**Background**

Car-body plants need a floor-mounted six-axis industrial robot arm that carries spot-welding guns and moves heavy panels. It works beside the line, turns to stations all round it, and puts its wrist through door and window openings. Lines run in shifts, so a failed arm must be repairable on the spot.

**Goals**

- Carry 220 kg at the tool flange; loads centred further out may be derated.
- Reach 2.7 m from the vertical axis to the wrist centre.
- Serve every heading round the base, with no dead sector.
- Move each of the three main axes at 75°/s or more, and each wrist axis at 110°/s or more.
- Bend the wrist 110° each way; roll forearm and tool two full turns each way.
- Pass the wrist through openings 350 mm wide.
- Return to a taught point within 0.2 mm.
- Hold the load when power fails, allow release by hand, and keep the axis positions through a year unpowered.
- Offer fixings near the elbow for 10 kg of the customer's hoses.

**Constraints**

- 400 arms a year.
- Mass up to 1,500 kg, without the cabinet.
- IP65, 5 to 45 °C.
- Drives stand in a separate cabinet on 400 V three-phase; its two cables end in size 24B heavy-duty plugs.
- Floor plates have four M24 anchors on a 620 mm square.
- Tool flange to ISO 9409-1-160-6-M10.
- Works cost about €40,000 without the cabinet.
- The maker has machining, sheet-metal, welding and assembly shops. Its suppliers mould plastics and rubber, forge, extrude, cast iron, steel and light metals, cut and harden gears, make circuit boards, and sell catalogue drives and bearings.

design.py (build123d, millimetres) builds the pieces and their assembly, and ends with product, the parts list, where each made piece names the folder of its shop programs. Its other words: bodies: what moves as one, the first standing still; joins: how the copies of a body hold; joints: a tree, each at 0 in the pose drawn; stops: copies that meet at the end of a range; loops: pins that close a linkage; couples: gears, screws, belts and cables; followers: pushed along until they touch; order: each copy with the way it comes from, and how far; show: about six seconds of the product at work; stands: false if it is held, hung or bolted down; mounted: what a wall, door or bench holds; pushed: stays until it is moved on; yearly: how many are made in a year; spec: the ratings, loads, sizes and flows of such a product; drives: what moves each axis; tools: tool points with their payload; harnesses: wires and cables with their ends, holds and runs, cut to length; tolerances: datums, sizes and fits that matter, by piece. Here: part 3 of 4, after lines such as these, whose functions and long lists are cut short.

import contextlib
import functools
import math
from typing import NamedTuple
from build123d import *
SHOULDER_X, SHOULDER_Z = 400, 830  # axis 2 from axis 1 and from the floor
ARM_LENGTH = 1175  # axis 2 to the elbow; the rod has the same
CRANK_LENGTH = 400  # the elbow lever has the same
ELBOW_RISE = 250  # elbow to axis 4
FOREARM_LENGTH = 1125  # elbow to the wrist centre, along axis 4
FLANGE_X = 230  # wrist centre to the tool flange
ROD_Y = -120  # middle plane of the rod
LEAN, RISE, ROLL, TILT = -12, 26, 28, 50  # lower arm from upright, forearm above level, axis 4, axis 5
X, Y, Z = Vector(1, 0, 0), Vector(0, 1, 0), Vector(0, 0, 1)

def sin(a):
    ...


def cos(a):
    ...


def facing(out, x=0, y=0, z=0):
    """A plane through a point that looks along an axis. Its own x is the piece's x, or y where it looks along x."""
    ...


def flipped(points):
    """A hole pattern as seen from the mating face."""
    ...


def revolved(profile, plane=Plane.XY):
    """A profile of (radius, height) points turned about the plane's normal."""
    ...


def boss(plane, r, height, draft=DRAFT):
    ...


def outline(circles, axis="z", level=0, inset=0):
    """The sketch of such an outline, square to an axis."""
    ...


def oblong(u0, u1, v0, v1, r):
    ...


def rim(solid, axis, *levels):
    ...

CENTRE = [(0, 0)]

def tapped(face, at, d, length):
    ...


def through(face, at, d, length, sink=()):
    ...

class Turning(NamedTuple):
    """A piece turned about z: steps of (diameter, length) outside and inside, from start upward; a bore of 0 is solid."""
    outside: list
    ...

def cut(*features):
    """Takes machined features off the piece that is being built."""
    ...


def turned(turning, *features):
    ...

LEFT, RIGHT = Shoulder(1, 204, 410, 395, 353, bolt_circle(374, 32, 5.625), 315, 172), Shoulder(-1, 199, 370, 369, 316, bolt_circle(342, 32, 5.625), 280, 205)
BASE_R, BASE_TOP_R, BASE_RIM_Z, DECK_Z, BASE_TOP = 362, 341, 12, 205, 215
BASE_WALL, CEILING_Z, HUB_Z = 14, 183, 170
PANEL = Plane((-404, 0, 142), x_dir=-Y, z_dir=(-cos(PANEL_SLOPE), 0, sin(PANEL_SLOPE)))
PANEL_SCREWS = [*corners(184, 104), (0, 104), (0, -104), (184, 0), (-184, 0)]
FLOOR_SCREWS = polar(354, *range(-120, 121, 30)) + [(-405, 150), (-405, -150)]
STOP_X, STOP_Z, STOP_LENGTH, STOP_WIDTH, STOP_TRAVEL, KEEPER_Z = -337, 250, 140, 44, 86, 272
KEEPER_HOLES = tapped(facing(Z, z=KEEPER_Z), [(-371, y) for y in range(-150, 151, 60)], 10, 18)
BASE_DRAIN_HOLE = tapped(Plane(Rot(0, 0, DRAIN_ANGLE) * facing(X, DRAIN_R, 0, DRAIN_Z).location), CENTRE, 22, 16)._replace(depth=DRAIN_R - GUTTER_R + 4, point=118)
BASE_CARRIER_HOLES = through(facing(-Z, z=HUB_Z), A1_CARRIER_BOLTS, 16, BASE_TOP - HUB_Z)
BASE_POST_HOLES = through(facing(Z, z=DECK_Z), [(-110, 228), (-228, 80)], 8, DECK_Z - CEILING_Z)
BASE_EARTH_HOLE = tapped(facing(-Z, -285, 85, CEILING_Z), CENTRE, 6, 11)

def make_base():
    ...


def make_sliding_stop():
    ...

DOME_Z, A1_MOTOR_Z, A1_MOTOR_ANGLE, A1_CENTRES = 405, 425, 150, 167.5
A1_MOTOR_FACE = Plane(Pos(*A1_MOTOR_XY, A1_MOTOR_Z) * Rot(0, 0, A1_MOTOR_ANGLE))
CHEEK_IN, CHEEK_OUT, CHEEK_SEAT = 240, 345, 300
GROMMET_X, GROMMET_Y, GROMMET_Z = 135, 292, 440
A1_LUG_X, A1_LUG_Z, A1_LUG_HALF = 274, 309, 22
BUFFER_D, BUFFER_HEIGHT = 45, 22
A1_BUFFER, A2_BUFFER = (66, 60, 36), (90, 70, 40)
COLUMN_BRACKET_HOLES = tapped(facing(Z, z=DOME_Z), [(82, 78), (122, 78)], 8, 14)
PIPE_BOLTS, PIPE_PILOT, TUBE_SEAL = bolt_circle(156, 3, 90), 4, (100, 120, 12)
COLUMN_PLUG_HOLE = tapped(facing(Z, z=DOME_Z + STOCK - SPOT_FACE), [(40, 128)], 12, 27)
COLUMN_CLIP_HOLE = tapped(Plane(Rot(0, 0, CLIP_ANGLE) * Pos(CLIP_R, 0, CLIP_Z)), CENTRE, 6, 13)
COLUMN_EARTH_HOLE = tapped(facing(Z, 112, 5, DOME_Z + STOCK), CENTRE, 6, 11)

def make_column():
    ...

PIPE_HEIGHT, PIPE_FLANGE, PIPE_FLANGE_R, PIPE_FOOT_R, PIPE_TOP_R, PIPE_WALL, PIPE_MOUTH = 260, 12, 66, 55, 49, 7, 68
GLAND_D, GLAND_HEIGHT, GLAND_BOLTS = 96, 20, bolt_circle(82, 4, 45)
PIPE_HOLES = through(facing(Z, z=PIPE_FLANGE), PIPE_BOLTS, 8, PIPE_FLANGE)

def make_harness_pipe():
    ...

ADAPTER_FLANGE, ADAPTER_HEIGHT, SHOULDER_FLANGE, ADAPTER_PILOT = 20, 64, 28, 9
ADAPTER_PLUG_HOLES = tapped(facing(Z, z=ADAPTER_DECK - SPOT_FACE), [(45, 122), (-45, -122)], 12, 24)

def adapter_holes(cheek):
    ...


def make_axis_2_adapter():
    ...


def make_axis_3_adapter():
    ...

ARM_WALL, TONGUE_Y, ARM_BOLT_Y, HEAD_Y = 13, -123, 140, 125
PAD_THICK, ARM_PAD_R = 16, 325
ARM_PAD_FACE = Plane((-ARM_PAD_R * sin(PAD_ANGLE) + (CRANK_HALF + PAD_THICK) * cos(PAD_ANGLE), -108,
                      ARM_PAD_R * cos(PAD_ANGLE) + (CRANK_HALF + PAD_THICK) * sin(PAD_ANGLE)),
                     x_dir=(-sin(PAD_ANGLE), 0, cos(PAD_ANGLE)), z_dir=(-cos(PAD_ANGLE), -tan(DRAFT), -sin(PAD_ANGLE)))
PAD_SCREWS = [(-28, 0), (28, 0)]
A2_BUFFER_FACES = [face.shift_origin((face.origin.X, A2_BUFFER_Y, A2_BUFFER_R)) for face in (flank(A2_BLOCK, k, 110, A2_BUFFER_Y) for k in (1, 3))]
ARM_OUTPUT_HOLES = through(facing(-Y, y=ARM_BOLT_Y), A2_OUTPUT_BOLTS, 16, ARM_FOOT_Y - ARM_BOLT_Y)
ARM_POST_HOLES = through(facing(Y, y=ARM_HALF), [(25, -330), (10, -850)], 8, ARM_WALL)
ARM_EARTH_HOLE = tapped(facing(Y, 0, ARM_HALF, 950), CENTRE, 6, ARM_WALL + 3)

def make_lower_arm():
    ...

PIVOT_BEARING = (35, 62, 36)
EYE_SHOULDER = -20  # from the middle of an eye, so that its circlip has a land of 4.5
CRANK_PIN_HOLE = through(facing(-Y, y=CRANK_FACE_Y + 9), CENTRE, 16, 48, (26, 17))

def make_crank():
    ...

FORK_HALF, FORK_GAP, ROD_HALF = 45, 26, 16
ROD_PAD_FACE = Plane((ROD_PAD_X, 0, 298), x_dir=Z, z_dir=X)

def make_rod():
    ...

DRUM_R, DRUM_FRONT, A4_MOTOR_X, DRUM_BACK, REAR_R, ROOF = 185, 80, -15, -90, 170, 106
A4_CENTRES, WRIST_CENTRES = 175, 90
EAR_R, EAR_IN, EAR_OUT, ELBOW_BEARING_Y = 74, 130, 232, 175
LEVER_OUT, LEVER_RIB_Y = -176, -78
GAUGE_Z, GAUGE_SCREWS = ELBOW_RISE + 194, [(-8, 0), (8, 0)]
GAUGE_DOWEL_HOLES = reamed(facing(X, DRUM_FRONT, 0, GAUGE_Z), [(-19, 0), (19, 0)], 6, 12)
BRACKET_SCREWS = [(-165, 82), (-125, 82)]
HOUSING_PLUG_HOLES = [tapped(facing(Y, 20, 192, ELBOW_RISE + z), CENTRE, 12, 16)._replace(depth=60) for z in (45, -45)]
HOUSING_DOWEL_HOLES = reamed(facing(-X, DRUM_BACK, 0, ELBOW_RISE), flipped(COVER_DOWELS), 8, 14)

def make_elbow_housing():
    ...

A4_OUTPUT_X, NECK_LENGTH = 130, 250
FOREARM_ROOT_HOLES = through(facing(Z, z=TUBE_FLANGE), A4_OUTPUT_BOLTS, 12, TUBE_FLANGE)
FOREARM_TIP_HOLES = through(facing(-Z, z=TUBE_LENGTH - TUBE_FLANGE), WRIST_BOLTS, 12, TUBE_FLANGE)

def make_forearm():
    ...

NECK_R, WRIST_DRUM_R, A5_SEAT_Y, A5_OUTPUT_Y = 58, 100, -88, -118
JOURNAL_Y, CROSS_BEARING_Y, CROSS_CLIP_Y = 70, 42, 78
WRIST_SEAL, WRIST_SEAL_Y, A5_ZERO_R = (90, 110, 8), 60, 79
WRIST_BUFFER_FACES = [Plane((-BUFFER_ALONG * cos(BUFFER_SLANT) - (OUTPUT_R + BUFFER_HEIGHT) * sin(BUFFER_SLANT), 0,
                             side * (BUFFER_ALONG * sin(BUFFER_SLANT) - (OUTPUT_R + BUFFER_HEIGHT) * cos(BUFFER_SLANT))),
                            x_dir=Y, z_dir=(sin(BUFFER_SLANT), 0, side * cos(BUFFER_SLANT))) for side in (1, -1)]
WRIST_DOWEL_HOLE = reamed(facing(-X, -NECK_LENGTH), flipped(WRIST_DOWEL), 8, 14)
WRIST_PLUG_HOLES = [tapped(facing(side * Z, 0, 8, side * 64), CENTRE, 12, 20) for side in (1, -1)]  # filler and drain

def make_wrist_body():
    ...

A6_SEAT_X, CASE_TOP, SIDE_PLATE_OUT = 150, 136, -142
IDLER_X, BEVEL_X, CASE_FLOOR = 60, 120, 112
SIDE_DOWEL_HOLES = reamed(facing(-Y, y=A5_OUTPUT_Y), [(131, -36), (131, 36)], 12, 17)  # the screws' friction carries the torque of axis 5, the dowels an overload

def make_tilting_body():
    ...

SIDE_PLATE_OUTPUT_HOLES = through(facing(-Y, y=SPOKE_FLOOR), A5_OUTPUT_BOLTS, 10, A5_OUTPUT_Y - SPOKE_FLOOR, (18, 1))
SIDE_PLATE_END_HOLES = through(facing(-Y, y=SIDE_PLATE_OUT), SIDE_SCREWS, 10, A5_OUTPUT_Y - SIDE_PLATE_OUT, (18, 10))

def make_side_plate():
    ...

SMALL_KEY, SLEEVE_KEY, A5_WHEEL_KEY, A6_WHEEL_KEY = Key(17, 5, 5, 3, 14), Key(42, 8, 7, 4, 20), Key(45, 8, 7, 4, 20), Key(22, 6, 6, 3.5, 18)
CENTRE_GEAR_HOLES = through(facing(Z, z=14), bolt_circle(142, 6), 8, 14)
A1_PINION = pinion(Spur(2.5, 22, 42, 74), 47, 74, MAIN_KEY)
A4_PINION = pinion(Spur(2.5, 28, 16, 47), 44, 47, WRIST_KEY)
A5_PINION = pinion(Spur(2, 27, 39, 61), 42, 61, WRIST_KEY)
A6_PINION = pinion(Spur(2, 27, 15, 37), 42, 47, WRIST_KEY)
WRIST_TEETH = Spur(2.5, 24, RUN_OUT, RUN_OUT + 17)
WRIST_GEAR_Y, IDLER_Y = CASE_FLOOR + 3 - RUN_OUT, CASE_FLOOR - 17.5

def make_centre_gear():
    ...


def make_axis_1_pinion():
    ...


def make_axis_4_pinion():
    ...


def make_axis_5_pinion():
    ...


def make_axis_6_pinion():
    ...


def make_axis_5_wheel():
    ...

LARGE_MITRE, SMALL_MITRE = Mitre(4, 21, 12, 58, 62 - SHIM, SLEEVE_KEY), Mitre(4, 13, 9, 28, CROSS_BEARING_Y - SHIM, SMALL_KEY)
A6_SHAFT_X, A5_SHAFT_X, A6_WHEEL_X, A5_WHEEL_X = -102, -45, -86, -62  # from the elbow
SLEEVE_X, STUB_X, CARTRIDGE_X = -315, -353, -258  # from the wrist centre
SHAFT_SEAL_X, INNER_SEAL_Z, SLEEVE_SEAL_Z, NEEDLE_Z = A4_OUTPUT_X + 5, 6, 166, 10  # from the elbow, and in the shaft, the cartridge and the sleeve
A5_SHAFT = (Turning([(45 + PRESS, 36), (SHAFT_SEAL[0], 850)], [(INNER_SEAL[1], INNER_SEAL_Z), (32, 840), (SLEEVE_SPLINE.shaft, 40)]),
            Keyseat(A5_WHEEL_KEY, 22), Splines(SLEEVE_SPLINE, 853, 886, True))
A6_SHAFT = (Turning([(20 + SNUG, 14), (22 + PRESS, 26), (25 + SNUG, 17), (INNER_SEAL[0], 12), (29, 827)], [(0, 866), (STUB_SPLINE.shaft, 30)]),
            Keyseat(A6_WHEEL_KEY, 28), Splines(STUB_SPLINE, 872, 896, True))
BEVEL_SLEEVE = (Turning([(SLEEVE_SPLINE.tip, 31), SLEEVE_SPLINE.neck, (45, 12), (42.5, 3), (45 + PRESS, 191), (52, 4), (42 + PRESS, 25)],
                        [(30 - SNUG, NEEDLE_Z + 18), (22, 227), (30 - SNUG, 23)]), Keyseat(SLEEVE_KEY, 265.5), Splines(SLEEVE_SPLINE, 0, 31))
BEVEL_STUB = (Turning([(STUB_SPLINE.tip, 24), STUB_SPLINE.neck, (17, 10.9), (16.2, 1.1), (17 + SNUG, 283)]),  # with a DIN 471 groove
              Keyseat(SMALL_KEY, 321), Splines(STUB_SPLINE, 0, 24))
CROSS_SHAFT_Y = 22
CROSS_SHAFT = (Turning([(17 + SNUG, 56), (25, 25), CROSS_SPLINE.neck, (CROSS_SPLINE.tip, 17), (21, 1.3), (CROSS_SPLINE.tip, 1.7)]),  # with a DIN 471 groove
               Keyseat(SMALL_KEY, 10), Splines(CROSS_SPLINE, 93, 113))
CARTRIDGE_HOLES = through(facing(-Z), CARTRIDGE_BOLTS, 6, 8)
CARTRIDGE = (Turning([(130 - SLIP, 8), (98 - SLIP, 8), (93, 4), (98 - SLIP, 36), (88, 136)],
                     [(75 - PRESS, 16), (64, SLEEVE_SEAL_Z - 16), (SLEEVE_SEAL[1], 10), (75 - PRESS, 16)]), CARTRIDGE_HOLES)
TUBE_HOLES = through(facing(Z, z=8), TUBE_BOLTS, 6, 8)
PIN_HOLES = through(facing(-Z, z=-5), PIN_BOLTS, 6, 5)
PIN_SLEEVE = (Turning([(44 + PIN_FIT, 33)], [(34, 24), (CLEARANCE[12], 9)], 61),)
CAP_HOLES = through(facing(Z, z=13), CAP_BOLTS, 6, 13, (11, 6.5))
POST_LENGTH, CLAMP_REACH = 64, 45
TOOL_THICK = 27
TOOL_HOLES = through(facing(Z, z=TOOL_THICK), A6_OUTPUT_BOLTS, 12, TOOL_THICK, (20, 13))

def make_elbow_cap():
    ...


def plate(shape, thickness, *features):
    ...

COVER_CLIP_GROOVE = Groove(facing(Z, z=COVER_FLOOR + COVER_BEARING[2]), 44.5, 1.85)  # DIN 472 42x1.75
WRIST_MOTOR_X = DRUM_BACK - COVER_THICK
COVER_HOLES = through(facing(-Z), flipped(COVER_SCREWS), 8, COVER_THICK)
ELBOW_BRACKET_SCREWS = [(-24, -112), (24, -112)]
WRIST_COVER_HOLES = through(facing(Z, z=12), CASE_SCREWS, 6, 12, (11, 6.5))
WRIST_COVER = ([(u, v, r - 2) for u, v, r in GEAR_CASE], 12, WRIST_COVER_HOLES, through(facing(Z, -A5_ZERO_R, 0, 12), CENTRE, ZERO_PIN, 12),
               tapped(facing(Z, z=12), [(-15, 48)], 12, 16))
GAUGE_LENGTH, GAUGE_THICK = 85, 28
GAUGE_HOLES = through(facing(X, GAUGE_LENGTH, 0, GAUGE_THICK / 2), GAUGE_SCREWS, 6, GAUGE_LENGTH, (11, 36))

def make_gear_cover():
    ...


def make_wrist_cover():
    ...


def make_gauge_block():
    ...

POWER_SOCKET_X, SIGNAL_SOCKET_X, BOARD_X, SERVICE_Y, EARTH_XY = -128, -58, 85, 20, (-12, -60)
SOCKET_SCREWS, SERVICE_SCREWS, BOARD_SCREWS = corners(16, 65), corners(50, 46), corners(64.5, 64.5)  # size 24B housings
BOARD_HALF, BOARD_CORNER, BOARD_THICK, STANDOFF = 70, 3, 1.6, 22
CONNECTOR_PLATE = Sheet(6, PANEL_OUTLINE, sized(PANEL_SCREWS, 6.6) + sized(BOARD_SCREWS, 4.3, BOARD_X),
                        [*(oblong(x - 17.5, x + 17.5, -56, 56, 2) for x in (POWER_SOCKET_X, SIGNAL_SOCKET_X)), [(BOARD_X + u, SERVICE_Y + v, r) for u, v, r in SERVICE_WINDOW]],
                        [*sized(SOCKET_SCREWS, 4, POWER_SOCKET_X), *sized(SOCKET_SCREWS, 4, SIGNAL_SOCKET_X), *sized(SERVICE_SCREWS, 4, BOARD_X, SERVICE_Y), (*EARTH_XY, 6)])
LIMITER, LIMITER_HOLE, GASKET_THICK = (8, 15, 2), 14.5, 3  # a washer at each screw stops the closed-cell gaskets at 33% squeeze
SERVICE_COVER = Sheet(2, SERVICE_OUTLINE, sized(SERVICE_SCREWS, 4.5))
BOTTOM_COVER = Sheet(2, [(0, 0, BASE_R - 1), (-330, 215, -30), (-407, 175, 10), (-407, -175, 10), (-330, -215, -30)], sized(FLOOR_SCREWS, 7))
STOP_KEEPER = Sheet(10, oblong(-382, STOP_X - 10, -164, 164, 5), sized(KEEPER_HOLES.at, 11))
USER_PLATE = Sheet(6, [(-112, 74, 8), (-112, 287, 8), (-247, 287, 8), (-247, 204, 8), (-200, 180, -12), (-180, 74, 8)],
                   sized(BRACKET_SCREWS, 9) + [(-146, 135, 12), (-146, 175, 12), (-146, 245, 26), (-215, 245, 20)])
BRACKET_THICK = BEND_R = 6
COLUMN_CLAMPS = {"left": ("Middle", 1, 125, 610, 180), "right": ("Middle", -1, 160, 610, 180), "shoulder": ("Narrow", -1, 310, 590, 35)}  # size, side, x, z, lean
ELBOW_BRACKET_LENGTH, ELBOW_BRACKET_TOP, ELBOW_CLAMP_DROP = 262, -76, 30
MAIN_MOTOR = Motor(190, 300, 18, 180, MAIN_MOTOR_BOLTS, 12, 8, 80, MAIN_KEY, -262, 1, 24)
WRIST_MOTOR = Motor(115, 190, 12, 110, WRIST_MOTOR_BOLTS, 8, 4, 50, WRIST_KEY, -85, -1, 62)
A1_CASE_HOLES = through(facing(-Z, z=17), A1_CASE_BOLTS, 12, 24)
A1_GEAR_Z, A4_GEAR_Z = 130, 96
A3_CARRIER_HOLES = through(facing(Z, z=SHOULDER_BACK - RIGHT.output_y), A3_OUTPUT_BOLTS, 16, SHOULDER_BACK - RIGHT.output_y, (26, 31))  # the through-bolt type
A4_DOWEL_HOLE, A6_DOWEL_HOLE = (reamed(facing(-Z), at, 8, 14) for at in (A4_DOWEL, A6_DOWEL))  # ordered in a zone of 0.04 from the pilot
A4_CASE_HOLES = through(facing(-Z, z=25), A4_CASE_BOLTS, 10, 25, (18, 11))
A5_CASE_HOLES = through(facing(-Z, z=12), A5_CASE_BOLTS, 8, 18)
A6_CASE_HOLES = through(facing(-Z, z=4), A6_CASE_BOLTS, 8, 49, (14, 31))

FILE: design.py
def outer_ring(d, outside, width):
    land, track = d + 0.6 * (outside - d), d + 0.72 * (outside - d) + 0.06
    return turned(Turning([(outside, width)], [(land, 0.25 * width - 0.03), (track, 0.5 * width + 0.06), (land, 0.25 * width - 0.03)], edge=0.3))


def lip_seal(d, outside, width):
    """Its back is on z = 0, and its lip looks toward +z."""
    r, big = d / 2, outside / 2
    wall = min(2, (big - r) / 4)
    with BuildPart() as piece:
        add(revolved([(r + wall / 2, 0), (big, 0), (big, width), (big - wall, width), (big - wall, wall), (r + 1.5 * wall, wall), (r + 1.25 * wall, width - wall / 2),
                      (r, width - wall / 2), (r, width - 1.5 * wall)]))
    return piece.part


def sealing_cap(d, width):
    """Its closed back is on z = 0."""
    return turned(Turning([(d, width)], [(0, 1.5), (d - 4, width - 1.5)]))


def o_ring(bore, cord=3):
    with BuildPart() as piece:
        Torus((bore + cord) / 2, cord / 2)
    return piece.part


def socket_head(turning, across, depth):
    with BuildPart() as piece:
        revolve(turning.sketch(), Axis.Z)
        with BuildSketch(Plane.XY.offset(turning.end)):
            RegularPolygon(across / 2, 6, major_radius=False)
        extrude(amount=-depth, mode=Mode.SUBTRACT)
    return piece.part


def cap_screw(d, length):
    head, across = {4: (7, 3), 6: (10, 5), 8: (13, 6), 10: (16, 8), 12: (18, 10), 16: (24, 14)}[d]
    return socket_head(Turning([(d, length), (head, d)], start=-length, edge=0.05 * d), across, 0.55 * d)


def make_screw_plug():
    return socket_head(Turning([(12, 10), (17, 3)], start=-10), 6, 7)


def make_drain_plug():
    return socket_head(Turning([(22, 12), (27, 4)], start=-12), 10, 7.5)


def locknut(d, outside, width):
    with BuildPart() as piece:
        revolve(Turning([(outside - 9, 2), (outside, width - 2)], [(d, width)]).sketch(), Axis.Z)
        with PolarLocations(outside / 2, 4):
            Box(5, 7, 2 * width, mode=Mode.SUBTRACT)
    return piece.part


def circlip(d, outside, thickness):
    with BuildPart() as piece:
        revolve(Turning([(outside, thickness)], [(d, thickness)], edge=0).sketch(), Axis.Z, 335)
    return piece.part


def parallel_key(key):
    """Its underside lies on x = 0."""
    with BuildPart() as piece:
        add(key._replace(shaft=2 * key.sunk).shape(0, key.height))
    return piece.part


def make_buffer():
    with BuildPart() as piece:
        revolve(Turning([(8, 12), (BUFFER_D, BUFFER_HEIGHT)], start=-12, edge=0).sketch(), Axis.Z)
        fillet(rim(piece.part, "z", BUFFER_HEIGHT), 5)
    return piece.part


PAD_HOLES = through(facing(Z, z=PAD_THICK), PAD_SCREWS, 6, PAD_THICK, (11, 12))
A1_BUFFER_HOLE, A2_BUFFER_HOLES = (through(facing(Z, z=size[2]), at, 10, size[2], (18, size[2] - 6)) for size, at in ((A1_BUFFER, CENTRE), (A2_BUFFER, PAD_SCREWS)))


def buffer_pad(length, width, thickness=PAD_THICK, holes=PAD_HOLES):
    return plate(oblong(-length / 2, length / 2, -width / 2, width / 2, 4), thickness, holes)


def make_grommet():
    return turned(Turning([(44, 14), (54, 8)], [(31, 22)], -14, 2))


CLAMP_HOLE = tapped(facing(Y, y=CLAMP_REACH), CENTRE, 8, 16)
CLAMP_BORES = {"Wide": 41, "Middle": 31, "Narrow": 24}
GLAND_HOLES = through(facing(Z, z=GLAND_HEIGHT), GLAND_BOLTS, 4, GLAND_HEIGHT)


# its insert has a slit seal for each cable, drawn as one bore
def make_cable_gland():
    return turned(Turning([(GLAND_D, GLAND_HEIGHT)], [(CLAMP_BORES["Wide"], GLAND_HEIGHT)], edge=1.5), GLAND_HOLES)


# the clamps and the gland close round the harness in two halves, and the grommets are slit; each is drawn as one ring
def cable_clamp(bore):
    """A rubber-lined clamp round z, with its tapped boss on +y."""
    with BuildPart() as piece:
        revolve(Turning([(bore + 12, 24)], [(bore, 24)], -12, 1.5).sketch(), Axis.Z)
        add(boss(facing(-Y, y=CLAMP_REACH), 8, CLAMP_REACH - bore / 2 - 3, 0))
        cut(CLAMP_HOLE)
    return piece.part


CLIP_BORE, CLIP_REACH, CLIP_FOOT = 21, 19, 2


def make_cable_clip():
    """A P-clip: its screw is on z, and the lead runs along y."""
    with BuildPart() as piece:
        extrude(outline(oblong(-CLIP_REACH, 7, -7, 7, 2)), CLIP_FOOT, Z)
        add(facing(Y, -CLIP_REACH, -7.5, CLIP_BORE / 2 + 2.5) * Turning([(CLIP_BORE + 4, 15)], [(CLIP_BORE, 15)]).solid())
        cut(through(facing(Z, z=CLIP_FOOT), CENTRE, 6, CLIP_FOOT))
    return piece.part


SOCKET_HOLES = through(facing(Z, z=4), SOCKET_SCREWS, 4, 4)
SOCKET_BACK = 16


def make_socket():
    with BuildPart() as piece:
        extrude(outline(oblong(-21.5, 21.5, -70, 70, 4)), 4, Z)
        extrude(outline(oblong(-20, 20, -59, 59, 5)), 28, Z)
        extrude(outline(oblong(-17, 17, -55, 55, 3), "z", 14), 14, Z, mode=Mode.SUBTRACT)
        extrude(outline(oblong(-16.5, 16.5, -55, 55, 3)), SOCKET_BACK, -Z)
        with Locations((0, 0, 14)), GridLocations(7, 14, 4, 7):
            Cylinder(1.25, 10, align=(Align.CENTER, Align.CENTER, Align.MIN))
        cut(SOCKET_HOLES)
    return piece.part


def make_standoff():
    with BuildPart() as piece:
        with BuildSketch():
            RegularPolygon(3.5, 6, major_radius=False)
            Circle(2, mode=Mode.SUBTRACT)
        extrude(amount=STANDOFF)
    return piece.part


def make_earth_stud():
    return turned(Turning([(6, 6), (14, 5)], start=-6))


DIAMOND_PIN = (8, 24)
END_WASHERS = {12: (13, 35, 5), 8: (8.4, 32, 3)}
SEALING_WASHER = (4.1, 7.2, 1)  # under the board's screws, which pass through the connector plate


def washer(d, outside, thickness):
    return turned(Turning([(outside, thickness)], [(d, thickness)], edge=0))


def dowel(d, length):
    return turned(Turning([(d, length)], edge=0.1 * d))


def diamond_pin(d, length):
    """A dowel whose upper half is relieved along x."""
    with BuildPart() as piece:
        add(dowel(d, length))
        with BuildSketch(Plane.XY.offset(length / 2)):
            Circle(d)
            Polygon((0.3 * d, 0), (0, 0.72 * d), (-0.3 * d, 0), (0, -0.72 * d), mode=Mode.SUBTRACT)
        extrude(amount=length / 2, mode=Mode.SUBTRACT)
    return piece.part


# ---------------------------------------------------------------- where the links stand
FLOOR = Location()
SHOULDER = Pos(SHOULDER_X, 0, SHOULDER_Z)
ON_ARM = SHOULDER * Rot(0, LEAN, 0)
ON_CRANK = SHOULDER * Rot(0, -RISE, 0)
ON_ROD = Pos((ON_CRANK * Pos(-CRANK_LENGTH, ROD_Y, 0)).position) * Rot(0, LEAN, 0)
ON_ELBOW = Pos((ON_ARM * Pos(0, 0, ARM_LENGTH)).position) * Rot(0, -RISE, 0)
ON_AXIS_4 = ON_ELBOW * Pos(0, 0, ELBOW_RISE)
ON_FOREARM = ON_AXIS_4 * Rot(ROLL, 0, 0)
ON_WRIST = ON_FOREARM * Pos(FOREARM_LENGTH, 0, 0)
ON_TILT = ON_WRIST * Rot(0, TILT, 0)
ON_PLATE = PANEL.location * Pos(0, 0, LIMITER[2])


def on(frame, out, x=0, y=0, z=0, spin=0):
    return frame * facing(out, x, y, z).location * Rot(0, 0, spin)


def up(place, z, spin=0):
    return place * Pos(0, 0, z) * Rot(0, 0, spin)


def over(place, z):
    """So far up, and turned over."""
    return place * Pos(0, 0, z) * Rot(180, 0, 0)


def spot(place, *p):
    return [round(v, 4) for v in (place * Pos(*(p or (0, 0, 0)))).position]


def way(place, direction=Z, length=1):
    return [round(v * length, 6) for v in (place * Pos(direction)).position - place.position]


# ---------------------------------------------------------------- the copies, in their order of assembly
PLACES, BODIES, JOINS, STEPS = {}, {"base": []}, [], [[]]


def copy_of(piece, body, place, *pressed):
    PLACES.setdefault(piece, []).append(place)
    name = f"{piece}-{len(PLACES[piece])}"
    BODIES.setdefault(body, []).append(name)
    JOINS.extend([name, other, "press"] for other in pressed)
    return name


def step(names, direction=None, travel=0, **more):
    STEPS[-1].append({"put": names, **({"from": direction, "travel": travel} if direction else {}), **more})


def put(piece, body, place, direction=None, travel=0, pressed=(), **more):
    """One copy, which comes from that direction in its own frame."""
    name = copy_of(piece, body, place, *pressed)
    step([name], direction and way(place, direction), travel, **more)
    return name


@contextlib.contextmanager
def group(name, direction=None, travel=0, **more):
    """What is put inside is built on the bench, and then fitted as one."""
    STEPS.append([])
    yield
    steps = STEPS.pop()
    STEPS[-1].append({"group": name, "steps": steps})
    step(["@" + name], direction, travel, **more)


def screws(d, length, body, frame, holes=None, lift=0, **path):
    places = [frame * p for p in holes.places(lift)] if holes else [frame]
    step([copy_of(f"Screw M{d}x{length}", body, p) for p in places], None if path else way(places[0]), length + 2, **path)


def screws_one_by_one(d, length, body, frame, holes):
    for place in holes.places():
        screws(d, length, body, frame * place)


def sheet_screws(d, length, body, frame, points):
    screws(d, length, body, frame, through(Plane.XY, points, d, 0))


def put_key(key, body, shaft, place, z, along=0):
    path = [way(place, X, key.sunk + 1.5), *[way(place, Z, along)] * bool(along)]
    put(f"Key {key.width}x{key.height}x{key.length}", body, place * Pos(key.shaft / 2 - key.sunk, 0, z), pressed=[shaft], path=path)


def bearing(name, place, inner, shaft, outer, housing, direction=None, travel=0):
    """Both rings are pressed, unless there is no shaft named: then the inner one slides."""
    step([copy_of(f"{name} inner ring", inner, place, *[shaft] * bool(shaft)), copy_of(f"{name} outer ring", outer, place, housing)], direction and way(place, direction), travel)


def dowels(length, body, frame, holes, part):
    places = [frame * p for p in holes.places(-length / 2)]
    step([copy_of(f"Dowel {holes.d}x{length}", body, p, part) for p in places], way(places[0]), length)


def clocking_pin(body, frame, hole, part):
    """Beside a pilot, a diamond pin fixes the angle only."""
    (x, y), = hole.at
    put("Diamond pin", body, up(frame * hole.places()[0], -DIAMOND_PIN[1] / 2, math.degrees(math.atan2(y, x))), Z, DIAMOND_PIN[1], [part])


def reducer(name, place, case, carrier, driven, spin=0, ring=None, turn=0):
    step([copy_of(f"{name} reducer case", case, place), copy_of(f"{name} reducer carrier", carrier, up(place, 0, turn)),
          copy_of(f"{name} reducer input", driven, up(place, 0, spin))])
    if ring:
        put(f"O-ring {ring[0]}x3", case, up(place, ring[1]), ring[2], 130)


MOTORS = {}


def motor(axis, kind, body, place, spin=0, gear_length=0, screw=0):
    """A motor with its key and pinion, and the four screws of its flange."""
    name, rotor, shaft = "Main motor" if kind is MAIN_MOTOR else "Wrist motor", f"rotor {axis}", up(place, 0, spin)
    with group(f"motor {axis}", way(place, -Z), 130):
        parts = [copy_of(f"{name} {part}", body, place) for part in ("stator", "brake", "encoder")] + [copy_of(f"{name} rotor", rotor, shaft)]
        step(parts)
        put_key(kind.key, rotor, parts[-1], shaft, kind.key_z)
        if gear_length:
            put(f"Axis {axis} pinion", rotor, up(shaft, kind.collar), Z, 90)
            put(f"End washer M{kind.screw}", rotor, up(shaft, kind.collar + gear_length), Z, 10)
            screws(kind.screw, screw, rotor, up(shaft, kind.collar + gear_length + END_WASHERS[kind.screw][2]))
    screws(kind.screw, 35 if kind is MAIN_MOTOR else 25, body, place, kind.holes)
    MOTORS[axis] = (kind, place, parts[0], parts[-1])


# base
put("Base", "base", FLOOR)
put("Drain plug", "base", BASE_DRAIN_HOLE.face.location, Z, 15)
TUBE_AT, STOP_AT, A1_AT = Pos(0, 0, BASE_TOP - 17), Pos(STOP_X, 0, STOP_Z), Pos(0, 0, BASE_TOP)
with group("cable tube", [0, 0, 1], 60):
    put("Cable tube", "base", TUBE_AT)
    put("O-ring 95x3", "base", up(TUBE_AT, -9), -Z, 20)
screws(6, 16, "base", TUBE_AT, TUBE_HOLES)
put("Sliding stop", "sliding stop", STOP_AT, Z, 40)
put("Stop keeper", "base", up(FLOOR, KEEPER_Z), Z, 70)
screws(10, 25, "base", FLOOR, KEEPER_HOLES, STOP_KEEPER.thickness)
CLAMPS, EARTHS = {}, {}


def earth_stud(name, body, place, heading, path=None):
    EARTHS[name] = {"on": put("Earth stud", body, place, path=path or [way(place, Z, 10)]), "by": "ring M6", "at": spot(place, 0, 0, 5), "out": way(place, heading), "row": way(place)}


def gasket(piece, place, points):
    put(piece, "base", up(place, (LIMITER[2] - GASKET_THICK) / 2), Z, 20)  # drawn as cut, not squeezed
    step([copy_of("Gasket limiter", "base", place * Pos(*p)) for p in points], way(place), 10)


def clamp(name, size, body, place, direction=None):
    CLAMPS[name] = {"by": put(f"{size} cable clamp", body, place, direction, 20), "at": spot(place), "along": way(place)}


def posted_clamp(name, size, body, place, screw, wall, path):
    """A clamp on a post, screwed to a wall from the other side."""
    foot = on(place, -Y, y=CLAMP_REACH + POST_LENGTH)
    with group(name + " clamp", path=path):
        put("Harness post", body, foot)
        clamp(name, size, body, place, -Y)
    screws(8, screw, body, over(foot, -wall))


for name, size, (x, y), heading in zip(("base", "signals"), ("Wide", "Narrow"), BASE_POST_HOLES.at, (175, 105)):
    hanging = Plane((x, y, CEILING_Z - POST_LENGTH - CLAMP_REACH), x_dir=(-sin(heading), -cos(heading), 0), z_dir=(-cos(heading), sin(heading), 0))
    posted_clamp(name, size, "base", hanging.location, 35, DECK_Z - CEILING_Z, [[0, 0, -200]])
earth_stud("base earth", "base", BASE_EARTH_HOLE.face.location, -Y)

# axis 1
with group("column", [0, 0, 1], 230):
    put("Column", "column", FLOOR)
    with group("reducer 1", [0, 0, -1], 140):
        reducer("Axis 1", A1_AT, "column", "base", "gear 1", A1_MOTOR_ANGLE, (378, 51, Z))
        put("O-ring 250x3", "base", up(A1_AT, 1.2), -Z, 20)
        put("Centre gear", "gear 1", up(A1_AT, A1_GEAR_Z, A1_MOTOR_ANGLE), Z, 20)
        screws(8, 30, "gear 1", up(A1_AT, A1_GEAR_Z, A1_MOTOR_ANGLE), CENTRE_GEAR_HOLES)
    screws(12, 45, "column", A1_AT, A1_CASE_HOLES)
screws(16, 70, "base", FLOOR, BASE_CARRIER_HOLES)
BOTTOM_AT = Pos(0, 0, BASE_RIM_Z - BOTTOM_COVER.thickness)
put("Bottom cover", "base", BOTTOM_AT, -Z, 20)
sheet_screws(6, 12, "base", over(BOTTOM_AT, 0), FLOOR_SCREWS)
put("Tube seal", "column", over(FLOOR, DOME_Z - PIPE_PILOT), -Z, 30, ["Column-1"])
earth_stud("column earth", "column", COLUMN_EARTH_HOLE.face.location, X)
CLIP_AT = COLUMN_CLIP_HOLE.face.location
CLAMPS["well"] = {"by": put("Cable clip", "column", CLIP_AT, Z, 60), "at": spot(CLIP_AT, -CLIP_REACH, 0, CLIP_BORE / 2 + 2.5), "along": way(CLIP_AT, -Y)}
screws(6, 12, "column", up(CLIP_AT, CLIP_FOOT))
put("Screw plug", "column", COLUMN_PLUG_HOLE.places()[0], Z, 15)
for side in (1, -1):
    lug = on(FLOOR, side * Y, A1_LUG_X, side * A1_LUG_HALF, A1_LUG_Z)
    put("Axis 1 buffer", "column", lug, Z, 60)
    screws(10, 20, "column", lug, A1_BUFFER_HOLE)
    put("Grommet", "column", on(FLOOR, side * Y, GROMMET_X, side * GROMMET_Y, GROMMET_Z), Z, 20, ["Column-1"])
put("Column bracket", "column", on(FLOOR, Y, 0, CLAMP_REACH, DOME_Z), -Y, 300)
screws(8, 16, "column", FLOOR, COLUMN_BRACKET_HOLES, BRACKET_THICK)
for name, (size, side, x, z, lean) in COLUMN_CLAMPS.items():
    near, far = (CLAMP_REACH + BRACKET_THICK * (side == s) for s in (1, -1))
    clamp(name, size, "column", Pos(x, near + side * CLAMP_REACH, z) * Rot(0, lean, 90 + 90 * side), -Y)
    screws(8, 16, "column", on(FLOOR, -side * Y, x, far, z))
motor(1, MAIN_MOTOR, "column", over(A1_MOTOR_FACE.location, 0), 180 + 180 / A1_PINION[1].teeth, A1_PINION[0].end, 30)


# axes 2 and 3
def shoulder_reducer(axis, cheek, link, turn):
    place, lid = cheek.face(cheek.output_y).location, cheek.face(CHEEK_SEAT + SHOULDER_FLANGE).location
    with group(f"reducer {axis}", way(place), 200):
        reducer(f"Axis {axis}", place, "column", link, f"rotor {axis}", 90 + 90 * cheek.side, (cheek.pilot - 5, CHEEK_SEAT - cheek.output_y - 12, -Z), turn)
        put(f"O-ring {cheek.pilot - 5}x3", "column", up(lid, ADAPTER_PILOT / 2), Z, 60)
        if cheek is RIGHT:
            put("O-ring 250x3", link, up(place, 1.2), -Z, 20)
    if cheek is RIGHT:
        screws(16, 120, link, up(place, 0, turn), A3_CARRIER_HOLES)
    put(f"Axis {axis} adapter", "column", lid, Z, 60)
    screws(12, 65, "column", lid, adapter_holes(cheek))
    step([copy_of("Screw plug", "column", lid * p) for p in ADAPTER_PLUG_HOLES.places()], way(lid), 15)
    return up(over(lid, ADAPTER_HEIGHT), 0, 90 + 90 * cheek.side)


def eye_bearing(place, eye, body, pin, fork):
    bearing("Rod bearing", up(place, EYE_SHOULDER), fork, pin, body, eye, Z, 50)
    put("Bore circlip", body, up(place, EYE_SHOULDER + PIVOT_BEARING[2]), Z, 12)

with group("lower arm", way(ON_ARM), 500):
    put("Lower arm", "lower arm", ON_ARM)
    bearing("Crank bearing", on(ON_ARM, Y, y=TONGUE_Y), "crank", "Crank pin-1", "lower arm", "Lower arm-1", -Z, 40)
    put("Crank pin", "crank", on(ON_CRANK, -Y, y=TONGUE_Y + 30), -Z, 340)
    for face in A2_BUFFER_FACES:
        put("Axis 2 buffer", "lower arm", ON_ARM * face.location, Z, 30)
        screws(10, 20, "lower arm", ON_ARM * face.location, A2_BUFFER_HOLES)
    put("Arm buffer pad", "lower arm", ON_ARM * ARM_PAD_FACE.location, Z, 60)
    screws(6, 12, "lower arm", ON_ARM * ARM_PAD_FACE.location, PAD_HOLES)
    earth_stud("arm earth", "lower arm", over(ON_ARM * ARM_EARTH_HOLE.face.location, -ARM_WALL), -Y, [way(ON_ARM, -Y, 80), way(ON_ARM, -X, 200)])
    (low_x, low_z), (high_x, high_z) = flipped(ARM_POST_HOLES.at)
    posted_clamp("arm foot", "Narrow", "lower arm", ON_ARM * Pos(low_x, 0, low_z), 30, ARM_WALL, [way(ON_ARM, -Y, 30), way(ON_ARM, -Z, 560)])
    posted_clamp("arm head", "Narrow", "lower arm", ON_ARM * Pos(high_x, 0, high_z) * Rot(0, -20, 0), 30, ARM_WALL,
                 [way(ON_ARM, -Y, 40), way(ON_ARM, Z, 1000 - high_z), way(ON_ARM, -X, 200)])
A2_MOTOR_AT = shoulder_reducer(2, LEFT, "lower arm", LEAN)
screws(16, 55, "lower arm", ON_ARM, ARM_OUTPUT_HOLES)  # driven through the right cheek, which is still open
with group("crank", path=[[0, -28, 0], [0, 0, 500]]):
    put("Crank", "crank", ON_CRANK)
    eye_bearing(on(ON_CRANK, Y, -CRANK_LENGTH, ROD_Y), "Crank-1", "crank", "Rod pin-1", "rod")
screws(16, 55, "crank", ON_CRANK, CRANK_PIN_HOLE)
A3_MOTOR_AT = shoulder_reducer(3, RIGHT, "crank", RISE)
motor(2, MAIN_MOTOR, "column", A2_MOTOR_AT)
motor(3, MAIN_MOTOR, "column", A3_MOTOR_AT)

# elbow and rod
put("Elbow housing", "elbow", ON_ELBOW, Z, 220)
put("Elbow shaft", "lower arm", on(ON_ELBOW, Y), Z, 460, ["Lower arm-1"])
put("Elbow spacer", "lower arm", on(ON_ELBOW, -Y, y=-HEAD_Y), Z, 115)
for side in (1, -1):
    ear = on(ON_ELBOW, side * Y)
    put("Elbow seal", "elbow", up(ear, ELBOW_BEARING_Y - 14), Z, 80, ["Elbow housing-1"])
    bearing("Elbow bearing", up(ear, ELBOW_BEARING_Y), "lower arm", "Elbow shaft-1", "elbow", "Elbow housing-1", Z, 65)
    put("Elbow locknut", "lower arm", up(ear, ELBOW_BEARING_Y + 25), Z, 40)
    put("Elbow cap", "elbow", up(ear, EAR_OUT), Z, 15)
    screws(6, 16, "elbow", up(ear, EAR_OUT), CAP_HOLES)
with group("rod", way(ON_ROD, -X), 160):
    put("Rod", "rod", ON_ROD)
    eye_bearing(on(ON_ROD, Y, z=ARM_LENGTH), "Rod-1", "rod", "Rod pin-2", "elbow")
    put("Rod buffer pad", "rod", ON_ROD * ROD_PAD_FACE.location, Z, 20)
    screws(6, 12, "rod", ON_ROD * ROD_PAD_FACE.location, PAD_HOLES)
for body, fork, pin in (("rod", "Rod-1", on(ON_ROD, Y, y=-FORK_HALF)), ("elbow", "Elbow housing-1", on(ON_ELBOW, Y, -CRANK_LENGTH, ROD_Y - FORK_HALF))):
    pressed = put("Rod pin", body, pin, -Z, 100, [fork])
    screws(6, 16, body, pin, PIN_HOLES)
    put("Pin sleeve", body, pin, Z, 40, [fork, pressed])
    screws(12, 35, body, up(pin, PIN_SLEEVE[0].end))
PIPE_AT, GLAND_AT = up(FLOOR, DOME_Z), up(FLOOR, DOME_Z + PIPE_HEIGHT)
OVER_MOTOR_1 = [[0, 0, 350], [-400, 0, 0]]
put("Harness pipe", "column", PIPE_AT, path=OVER_MOTOR_1)
screws(8, 25, "column", PIPE_AT, PIPE_HOLES, path=OVER_MOTOR_1)
CLAMPS["gland"] = {"by": put("Cable gland", "column", GLAND_AT, Z, 30), "at": spot(GLAND_AT, 0, 0, GLAND_HEIGHT / 2), "along": way(GLAND_AT)}
screws(4, 30, "column", GLAND_AT, GLAND_HOLES)

# axis 4
A4_AT, FOREARM_AT = on(ON_AXIS_4, -X, A4_OUTPUT_X), on(ON_FOREARM, X, A4_OUTPUT_X)
with group("reducer 4", way(A4_AT, -Z), 100):
    reducer("Axis 4", A4_AT, "elbow", "forearm", "gear 4", 0, (290, 60, Z), -ROLL)
    clocking_pin("forearm", up(A4_AT, 0, -ROLL), A4_DOWEL_HOLE, "Axis 4 reducer carrier-1")
    put("Centre gear", "gear 4", up(A4_AT, A4_GEAR_Z), Z, 20)
    screws(8, 30, "gear 4", up(A4_AT, A4_GEAR_Z), CENTRE_GEAR_HOLES)
screws(10, 30, "elbow", A4_AT, A4_CASE_HOLES)
put("Shaft seal", "forearm", on(ON_AXIS_4, -X, SHAFT_SEAL_X), -Z, 15, ["Axis 4 reducer carrier-1"])
put("Forearm", "forearm", FOREARM_AT, Z, 30)
screws_one_by_one(12, 45, "forearm", FOREARM_AT, FOREARM_ROOT_HOLES)
GAUGE_AT = ON_ELBOW * Pos(DRUM_FRONT, 0, GAUGE_Z - GAUGE_THICK / 2)
dowels(20, "elbow", ON_ELBOW, GAUGE_DOWEL_HOLES, "Elbow housing-1")
put("Gauge block", "elbow", GAUGE_AT, X, 100)
screws(6, 60, "elbow", GAUGE_AT, GAUGE_HOLES)

# axes 5 and 6
SHAFT_LINE = on(ON_AXIS_4, X, spin=180)
WRIST_LINE = up(SHAFT_LINE, FOREARM_LENGTH)
CROSS_SPIN = 180 - ROLL - TILT
A5_AT, A6_AT = on(ON_WRIST, Y, y=A5_OUTPUT_Y), on(ON_TILT, -X, FLANGE_X - TOOL_THICK)
CROSS_AT, BEVEL_AT = on(ON_TILT, Y, spin=CROSS_SPIN), on(ON_TILT, Y, BEVEL_X, spin=CROSS_SPIN)
IDLER_AT = on(ON_TILT, Y, IDLER_X, spin=180 / WRIST_TEETH.teeth - CROSS_SPIN)


def cross_shaft(body, place, housing, housing_body, gear_path):
    """A mitre gear is held in its room, and its shaft is pressed in with the bearing."""
    mitre = put("Small mitre gear", body, place, path=gear_path)
    with group(body, way(place), 125):
        shaft = put("Cross shaft", body, up(place, CROSS_SHAFT_Y), pressed=[mitre])
        bearing("Cross shaft bearing", up(place, CROSS_BEARING_Y), body, shaft, housing_body, housing, -Z, 70)
        put("Shim 17x24", body, up(place, SMALL_MITRE.back), -Z, 30)
        put_key(SMALL_KEY, body, shaft, place, CROSS_SHAFT_Y + CROSS_SHAFT[1].z)
    put("Cross shaft circlip", housing_body, up(place, CROSS_CLIP_Y), Z, 65)


# all that is pressed on the long shafts is pressed on the bench; the wrist slides on their splines, and comes off again with its ten screws
COVER_AT = on(ON_AXIS_4, X, WRIST_MOTOR_X)
dowels(24, "elbow", ON_ELBOW, HOUSING_DOWEL_HOLES, "Elbow housing-1")
with group("long shafts", way(SHAFT_LINE, -Z), 980):
    put("Axis 6 shaft", "wheel 6", up(SHAFT_LINE, A6_SHAFT_X))
    with group("outer shaft", way(SHAFT_LINE, -Z), 960):
        put("Axis 5 shaft", "wheel 5", up(SHAFT_LINE, A5_SHAFT_X))
        put("Inner shaft seal", "wheel 5", over(SHAFT_LINE, A5_SHAFT_X + INNER_SEAL_Z), Z, 12, ["Axis 5 shaft-1"])
        put_key(A5_WHEEL_KEY, "wheel 5", "Axis 5 shaft-1", SHAFT_LINE, A5_SHAFT_X + A5_SHAFT[1].z)
        put("Axis 5 wheel", "wheel 5", up(SHAFT_LINE, A5_WHEEL_X), -Z, 45, ["Axis 5 shaft-1"])
    bearing("Wheel bearing", up(SHAFT_LINE, A5_WHEEL_X + 2), "wheel 6", "Axis 6 shaft-1", "wheel 5", "Axis 5 wheel-1", -Z, 70)
    put_key(A6_WHEEL_KEY, "wheel 6", "Axis 6 shaft-1", SHAFT_LINE, A6_SHAFT_X + A6_SHAFT[1].z)
    put("Axis 6 wheel", "wheel 6", up(SHAFT_LINE, A6_WHEEL_X), -Z, 50, ["Axis 6 shaft-1"])
    with group("gear cover", way(COVER_AT, -Z), 25):  # warmed, so that its bearing slides on
        put("Gear cover", "elbow", COVER_AT)
        bearing("Cover bearing", up(SHAFT_LINE, A6_SHAFT_X), "wheel 6", "Axis 6 shaft-1", "elbow", "Gear cover-1", Z, 20)
        put("Cover circlip", "elbow", COVER_AT * COVER_CLIP_GROOVE.face.location, Z, 12)
screws(8, 30, "elbow", COVER_AT, COVER_HOLES)
with group("wrist", way(WRIST_LINE), 130):
    put("Wrist body", "forearm", ON_WRIST)
    clocking_pin("forearm", ON_WRIST, WRIST_DOWEL_HOLE, "Wrist body-1")
    for hole in WRIST_PLUG_HOLES:
        put("Screw plug", "forearm", ON_WRIST * hole.face.location, Z, 15)
    for face in WRIST_BUFFER_FACES:
        put("Buffer", "forearm", ON_WRIST * face.location, Z, 16)
    cross_shaft("cross shaft", CROSS_AT, "Wrist body-1", "forearm", [way(CROSS_AT, -Z, 150)])
    with group("cartridge", way(WRIST_LINE, -Z), 250):
        SLEEVE_AT, STUB_AT, CARTRIDGE_AT = (up(WRIST_LINE, x) for x in (SLEEVE_X, STUB_X, CARTRIDGE_X))
        CARTRIDGE_AT = up(CARTRIDGE_AT, 0, ROLL)
        put("Bearing cartridge", "forearm", CARTRIDGE_AT)
        put("O-ring 93x3", "forearm", up(CARTRIDGE_AT, 18), Z, 190)
        put("Sleeve seal", "forearm", up(CARTRIDGE_AT, SLEEVE_SEAL_Z), Z, 35, ["Bearing cartridge-1"])
        for z, direction in ((0, -Z), (CARTRIDGE[0].end - 16, Z)):
            bearing("Sleeve bearing", up(CARTRIDGE_AT, z), "shaft 5", "Bevel sleeve-1", "forearm", "Bearing cartridge-1", direction, 25)
        put("Bevel sleeve", "shaft 5", SLEEVE_AT, Z, 260)
        put("Sleeve locknut", "shaft 5", over(CARTRIDGE_AT, 0), Z, 65)
        put("Shim 42x52", "shaft 5", over(WRIST_LINE, -LARGE_MITRE.back), -Z, 35)
        put_key(SLEEVE_KEY, "shaft 5", "Bevel sleeve-1", SLEEVE_AT, BEVEL_SLEEVE[1].z)
        put("Large mitre gear", "shaft 5", over(WRIST_LINE, 0), -Z, 35, ["Bevel sleeve-1"])
        for z, direction in ((NEEDLE_Z, -Z), (BEVEL_SLEEVE[0].end - 23, Z)):
            bearing("Needle bearing", up(SLEEVE_AT, z), "shaft 6", "Bevel shaft-1", "shaft 5", "Bevel sleeve-1", direction, 40)
        with group("inner shaft", way(STUB_AT), 345):
            put("Bevel shaft", "shaft 6", STUB_AT)
            put("Shim 17x24", "shaft 6", over(WRIST_LINE, -SMALL_MITRE.back), -Z, 30)
            put_key(SMALL_KEY, "shaft 6", "Bevel shaft-1", STUB_AT, BEVEL_STUB[1].z)
            put("Small mitre gear", "shaft 6", over(WRIST_LINE, 0), -Z, 30, ["Bevel shaft-1"])
        put("Shaft circlip", "shaft 6", up(SLEEVE_AT, NEEDLE_Z - 1.05), -Z, 55)
        put("Bevel shaft seal", "shaft 5", SLEEVE_AT, -Z, 55, ["Bevel sleeve-1"])
    screws(6, 16, "forearm", CARTRIDGE_AT, CARTRIDGE_HOLES)
    with group("reducer 5", way(A5_AT, -Z), 80):
        reducer("Axis 5", A5_AT, "forearm", "tilting body", "input 5", ROLL, (155, 40, Z), TILT)
        put("Shim 42x52", "input 5", on(ON_WRIST, -Y, y=-LARGE_MITRE.back), -Z, 35)
        put_key(SLEEVE_KEY, "input 5", "Axis 5 reducer input-1", up(A5_AT, 0, ROLL), 68.5, 30)
        put("Large mitre gear", "input 5", on(ON_WRIST, -Y, spin=-ROLL), -Z, 35, ["Axis 5 reducer input-1"])
        put("Axis 5 sealing cap", "tilting body", A5_AT, -Z, 20, ["Axis 5 reducer carrier-1"])
    screws(8, 30, "forearm", A5_AT, A5_CASE_HOLES)
    with group("tilting body", way(ON_TILT, Y), 270):
        put("Tilting body", "tilting body", ON_TILT)
        bearing("Wrist bearing", on(ON_TILT, Y, y=JOURNAL_Y), "forearm", None, "tilting body", "Tilting body-1", -Z, 35)
        put("Wrist seal", "tilting body", on(ON_TILT, Y, y=WRIST_SEAL_Y), -Z, 15, ["Tilting body-1"])
        cross_shaft("bevel shaft", BEVEL_AT, "Tilting body-1", "tilting body", [way(BEVEL_AT, -Z, 12), way(ON_TILT, X, 80)])
        with group("idler", way(IDLER_AT), 50):
            put("Idler gear", "idler", up(IDLER_AT, IDLER_Y))
            bearing("Idler bearing", up(IDLER_AT, IDLER_Y), "idler", "Idler gear-1", "tilting body", "Tilting body-1", -Z, 25)
    for body, place, shaft in (("sun gear", CROSS_AT, "cross shaft"), ("bevel shaft", BEVEL_AT, "bevel shaft")):
        put("Wrist spur gear", body, up(place, WRIST_GEAR_Y), Z, 40)
        put("Gear circlip", shaft, up(place, WRIST_GEAR_Y + WRIST_TEETH.end + 0.05), Z, 10)
    put("Wrist cover", "tilting body", on(ON_TILT, Y, y=CASE_TOP), Z, 20)
    screws(6, 16, "tilting body", on(ON_TILT, Y, y=CASE_TOP), WRIST_COVER_HOLES)
    put("Screw plug", "tilting body", on(ON_TILT, Y, y=CASE_TOP) * WRIST_COVER[-1].places()[0], Z, 15)
    dowels(30, "tilting body", ON_TILT, SIDE_DOWEL_HOLES, "Tilting body-1")
    put("Side plate", "tilting body", ON_TILT, -Y, 25)
    screws(10, 30, "tilting body", ON_TILT, SIDE_PLATE_OUTPUT_HOLES)
    screws(10, 30, "tilting body", ON_TILT, SIDE_PLATE_END_HOLES)
    with group("reducer 6", way(A6_AT, -Z), 40):
        reducer("Axis 6", A6_AT, "tilting body", "flange", "input 6", CROSS_SPIN - 180)
        clocking_pin("flange", A6_AT, A6_DOWEL_HOLE, "Axis 6 reducer carrier-1")
        put("O-ring 160x2", "tilting body", up(A6_AT, 55.8), Z, 20)
        put("Shim 17x24", "input 6", on(ON_TILT, X, BEVEL_X + SMALL_MITRE.back), -Z, 30)
        put_key(SMALL_KEY, "input 6", "Axis 6 reducer input-1", up(A6_AT, 0, CROSS_SPIN - 180), 51, 30)
        put("Small mitre gear", "input 6", on(ON_TILT, X, BEVEL_X, spin=180 - CROSS_SPIN), -Z, 30, ["Axis 6 reducer input-1"])
        put("Axis 6 sealing cap", "flange", A6_AT, -Z, 20, ["Axis 6 reducer carrier-1"])
    screws(8, 30, "tilting body", A6_AT, A6_CASE_HOLES)
    put("Tool flange", "flange", over(A6_AT, 0), Z, 20)
    screws(12, 35, "flange", over(A6_AT, 0), TOOL_HOLES)
screws_one_by_one(12, 45, "forearm", FOREARM_AT, FOREARM_TIP_HOLES)
motor(4, WRIST_MOTOR, "elbow", on(ON_AXIS_4, X, A4_MOTOR_X, 0, A4_CENTRES), 180 / A4_PINION[1].teeth, A4_PINION[0].end, 20)
motor(5, WRIST_MOTOR, "elbow", on(ON_AXIS_4, X, WRIST_MOTOR_X, WRIST_CENTRES), 180, A5_PINION[0].end, 35)
motor(6, WRIST_MOTOR, "elbow", on(ON_AXIS_4, X, WRIST_MOTOR_X, -WRIST_CENTRES), 180, A6_PINION[0].end, 20)
step([copy_of("Screw plug", "elbow", ON_ELBOW * hole.places()[0]) for hole in HOUSING_PLUG_HOLES], [0, 1, 0], 15)
put("User plate", "elbow", on(ON_ELBOW, -Y, y=LEVER_OUT), Z, 80)
sheet_screws(8, 20, "elbow", on(ON_ELBOW, -Y, y=LEVER_OUT - USER_PLATE.thickness), BRACKET_SCREWS)
with group("elbow bracket", way(ON_ELBOW, -X), 220):
    put("Elbow bracket", "elbow", on(ON_AXIS_4, -Z, WRIST_MOTOR_X, 0, ELBOW_BRACKET_TOP, 90))
    BRACKET_END = ON_AXIS_4 * Pos(WRIST_MOTOR_X - ELBOW_BRACKET_LENGTH, 0, ELBOW_BRACKET_TOP - ELBOW_CLAMP_DROP)
    clamp("elbow", "Narrow", "elbow", BRACKET_END * Pos(-CLAMP_REACH, 0, 0) * Rot(0, 0, -90), -Y)
    screws(8, 16, "elbow", on(BRACKET_END, X, BRACKET_THICK))
sheet_screws(8, 20, "elbow", over(COVER_AT, -BRACKET_THICK), flipped(ELBOW_BRACKET_SCREWS))

# connector plate
gasket("Plate gasket", PANEL.location, PANEL_SCREWS)
PLATE_FACE, BOARD_AT = up(ON_PLATE, CONNECTOR_PLATE.thickness), ON_PLATE * Pos(BOARD_X, 0, -STANDOFF - BOARD_THICK)
with group("connector plate", way(ON_PLATE), 60):
    put("Connector plate", "base", ON_PLATE)
    for name, x in (("Power socket", POWER_SOCKET_X), ("Signal socket", SIGNAL_SOCKET_X)):
        put(name, "base", PLATE_FACE * Pos(x, 0), Z, 25)
        screws(4, 10, "base", PLATE_FACE * Pos(x, 0), SOCKET_HOLES)
    earth_stud("plate earth", "base", over(ON_PLATE * Pos(*EARTH_XY), 0), -X)
    step([copy_of("Standoff", "base", ON_PLATE * Pos(BOARD_X + x, y, -STANDOFF)) for x, y in BOARD_SCREWS], way(ON_PLATE, -Z), 10)
    step([copy_of("Sealing washer", "base", PLATE_FACE * Pos(BOARD_X + x, y, 0)) for x, y in BOARD_SCREWS], way(ON_PLATE), 10)
    sheet_screws(4, 12, "base", PLATE_FACE * Pos(BOARD_X, 0, SEALING_WASHER[2]), BOARD_SCREWS)
    put("Interface board", "base", BOARD_AT, -Z, 20)
    sheet_screws(4, 10, "base", over(BOARD_AT, 0), BOARD_SCREWS)
sheet_screws(6, 16, "base", PLATE_FACE, PANEL_SCREWS)
SERVICE_AT = PLATE_FACE * Pos(BOARD_X, SERVICE_Y)
gasket("Service gasket", SERVICE_AT, SERVICE_SCREWS)
put("Service cover", "base", up(SERVICE_AT, LIMITER[2]), Z, 20)  # guards the brake buttons, the lamp and the cells
sheet_screws(4, 10, "base", up(SERVICE_AT, LIMITER[2] + SERVICE_COVER.thickness), SERVICE_SCREWS)

# ---------------------------------------------------------------- wiring
# The controller stands in a cabinet of its own; its stop button cuts the drives and the six brake outputs (LIFT).
# Three phases a motor: the cabinet's six servo drives (400 V mains, 750 V link), by the power socket; 17.2 A for axes 1 to 3 (2.45 N m/A), 6.5 A for axes 4 to 6.
# 24 V that a stop leaves on: the cabinet, by the signal socket and a 1 A fuse, to the board's converter, which gives the six encoders 5 V, 0.6 A.
# 24 V for the release buttons (RELEASE): a pin of its own and a 6.3 A fuse, live only while the cabinet's key switch is held or a rescue battery is plugged in.
# 3.6 V: two lithium cells of 2.6 Ah on the board keep the encoders' count for 20 months without power. The data pairs go straight to the drives.
MOTOR_AMPS, BRAKE_AMPS = ({axis: main if axis < 4 else wrist for axis in MOTORS} for main, wrist in ((17.2, 6.5), (1, 0.6)))
ENCODER_AMPS = 0.1
AXIS_PINS = ["+5V", "GND", "VBAT", "GND", "DATA{}_P", "DATA{}_N", "GND", "BRAKE{}"]
LINK_PINS = [net for pole, axes, supply in (("P", (1, 2, 3), "+24V_IN"), ("N", (4, 5, 6), "RELEASE_IN"))
             for net in (*(f"DATA{axis}_{pole}" for axis in MOTORS), *(f"LIFT{axis}" for axis in axes), "GND", "GND", supply)]
LINK_WIRES = {"D": ("AWG24 white", 0.01), "L": ("AWG22 violet", 1), "G": ("AWG20 blue", 1.3), "+": ("AWG20 red", 0.2), "R": ("AWG20 orange", 2)}
CORE_COLOURS = ["white", "brown", "green", "yellow", "grey", "pink", "blue 0.5 mm2", "red 0.5 mm2"]  # the brake's pair bears the fuse's current


def socket_end(name, x, poles, **more):
    return {"on": f"{name} socket-1", "by": f"heavy-duty {poles}", "at": spot(PLATE_FACE, x, 0, -SOCKET_BACK), "out": way(PLATE_FACE, -Z), "row": way(PLATE_FACE, Y),
            "keyed": "coding pins", **more}


def motor_end(axis, side):
    kind, place, stator, _ = MOTORS[axis]
    return {"on": stator, "by": "M23 4" if side > 0 else "M17 8", "at": spot(place, *kind.mouth(side)), "out": way(place, kind.socket_way * Z), "row": way(place, X),
            "keyed": "length and axis number", **({"mm2": 6} if kind is MAIN_MOTOR and side > 0 else {})}


def power_cable(axis):
    phases = [(f"U{axis}", "brown"), (f"V{axis}", "black"), (f"W{axis}", "grey"), ("PE", "green-yellow")]
    return {"kind": f"4x{6 if axis < 4 else 1.5} screened 1000 V robot cable", "from": "power", "to": f"power {axis}",
            "cores": [[net, str(4 * axis - 4 + pin), str(pin), colour, MOTOR_AMPS[axis] * (net != "PE")] for pin, (net, colour) in enumerate(phases, 1)]}


def signal_cable(axis):
    amps = [ENCODER_AMPS] * 2 + [0.01] * 4 + [BRAKE_AMPS[axis]] * 2
    return {"kind": "8x0.25 screened twisted-pair robot cable", "from": f"board {axis}", "to": f"signal {axis}",
            "cores": [[net.format(axis), str(pin), str(pin), *core] for pin, (net, *core) in enumerate(zip(AXIS_PINS, CORE_COLOURS, amps), 1)]}


def tied(*via):
    return {"via": via, "cover": "ties"}


def braided(*via):
    return {"via": via, "cover": "braid"}


HARNESSES = [
    {"name": "Arm", "after": "@elbow bracket",
     "ends": {"power": socket_end("Power", POWER_SOCKET_X, 28, amps=40, mm2=6),
              **EARTHS,
              **{f"board {axis}": {"board": "Interface board-1", "ref": f"J{axis + 1}", "keyed": "length and axis number"} for axis in MOTORS},
              **{f"{name} {axis}": motor_end(axis, side) for axis in MOTORS for name, side in (("power", 1), ("signal", -1))}},
     "holds": {**CLAMPS, "trunk": {"at": [-230, 190, 75], "along": [0.7, 0.7, 0]}, "fork": {"at": [160, 0, 550], "along": [0, 0, -1]},
               **{f"motor {axis}": {"at": [SHOULDER_X - 70, side * 450, 560], "along": [0.6, 0, 0.8]} for axis, side in ((2, 1), (3, -1))}},
     "runs": [*([f"board {axis}", 220 + 15 * axis, "signals"] for axis in MOTORS),
              tied("signals", 115, "trunk"), tied("power", 146, "trunk"), ["plate earth", 290, "trunk"], ["base earth", 165, "trunk"], tied("trunk", 129, "base"),
              # the cables lie loose in a wide half turn under the hub, and share the twist of axis 1 along it
              ["base", 1220, [70, 235, 70], [205, 135, 55], [165, 20, 50], [40, 0, 85], [0, 0, 200], [0, 0, 400], "gland"],
              braided("gland", 315, [45, 35, 760], [120, 90, 700], "left"),
              ["left", 400, [20, 150, 480], "power 1"], ["left", 335, [20, 150, 505], "signal 1"],
              braided("left", 630, [130, 130, 490], *([GROMMET_X, y, GROMMET_Z] for y in (240, 320)), "motor 2"),
              braided("gland", 320, [75, 0, 765], [158, 0, 695], "right"), braided("right", 60, "fork"), ["fork", 180, [175, 5, 450], "column earth"],
              braided("fork", 240, [190, -20, 460], [190, -50, 395], "well"),
              braided("well", 555, [110, -155, 375], [110, -195, 410], *([GROMMET_X, -y, GROMMET_Z] for y in (240, 320)), "motor 3"),
              *(run for axis, power, signal in ((2, 225, 245), (3, 240, 225)) for run in (
                  [f"motor {axis}", power, f"power {axis}"], [f"motor {axis}", signal, f"signal {axis}"])),
              braided("fork", 270, [205, 0, 475], [265, 0, 520], "shoulder"), braided("shoulder", 625, spot(SHOULDER), "arm foot"),
              braided("arm foot", 535, "arm head"), ["arm head", 150, "arm earth"],
              braided("arm head", 835, spot(ON_ARM, -80, 0, 990), spot(ON_ARM, -300, 0, 1030), "elbow"),
              *(run for axis, length in ((4, 530), (5, 325), (6, 325)) for run in (braided("elbow", length, f"power {axis}"), ["elbow", length, f"signal {axis}"]))],
     "wires": [["PE", f"power.{pin}", f"{name}.1", "4 mm2 flex green-yellow"] for pin, name in enumerate(EARTHS, 25)],
     "cables": [cable(axis) for axis in MOTORS for cable in (power_cable, signal_cable)]},
    {"name": "Signal link", "after": "Interface board-1",
     "ends": {"socket": socket_end("Signal", SIGNAL_SOCKET_X, 28), "board": {"board": "Interface board-1", "ref": "J1"}},
     "runs": [{"via": ["socket", 185, "board"], "cover": "twisted"}],
     "wires": [[net, f"socket.{pin}", f"board.{pin}", *LINK_WIRES[net[0]]] for pin, net in enumerate(LINK_PINS, 1)]},
]


def copies(piece, shape):
    return [place * shape for place in PLACES[piece]]


if __name__ == "__main__":
    assembly = Compound(children=[
        *copies("Base", make_base()),  # Base
        *copies("Column", make_column()),  # Column
        *copies("Axis 2 adapter", make_axis_2_adapter()),  # Axis 2 adapter
        *copies("Axis 3 adapter", make_axis_3_adapter()),  # Axis 3 adapter
        *copies("Sliding stop", make_sliding_stop()),  # Sliding stop
        *copies("Lower arm", make_lower_arm()),  # Lower arm
        *copies("Crank", make_crank()),  # Crank
        *copies("Forearm", make_forearm()),  # Forearm
        *copies("Wrist body", make_wrist_body()),  # Wrist body
        *copies("Tilting body", make_tilting_body()),  # Tilting body
        *copies("Side plate", make_side_plate()),  # Side plate
        *copies("Rod", make_rod()),  # Rod
        *copies("Elbow housing", make_elbow_housing()),  # Elbow housing
        *copies("Harness pipe", make_harness_pipe()),  # Harness pipe
        *copies("Elbow cap", make_elbow_cap()),  # Elbow cap
        *copies("Gear cover", make_gear_cover()),  # Gear cover
        *copies("Wrist cover", make_wrist_cover()),  # Wrist cover
        *copies("Gauge block", make_gauge_block()),  # Gauge block
        *copies("Centre gear", make_centre_gear()),  # Centre gear
        *copies("Axis 1 pinion", make_axis_1_pinion()),  # Axis 1 pinion
        *copies("Axis 4 pinion", make_axis_4_pinion()),  # Axis 4 pinion
        *copies("Axis 5 pinion", make_axis_5_pinion()),  # Axis 5 pinion
        *copies("Axis 6 pinion", make_axis_6_pinion()),  # Axis 6 pinion
        *copies("Axis 5 wheel", make_axis_5_wheel()),  # Axis 5 wheel
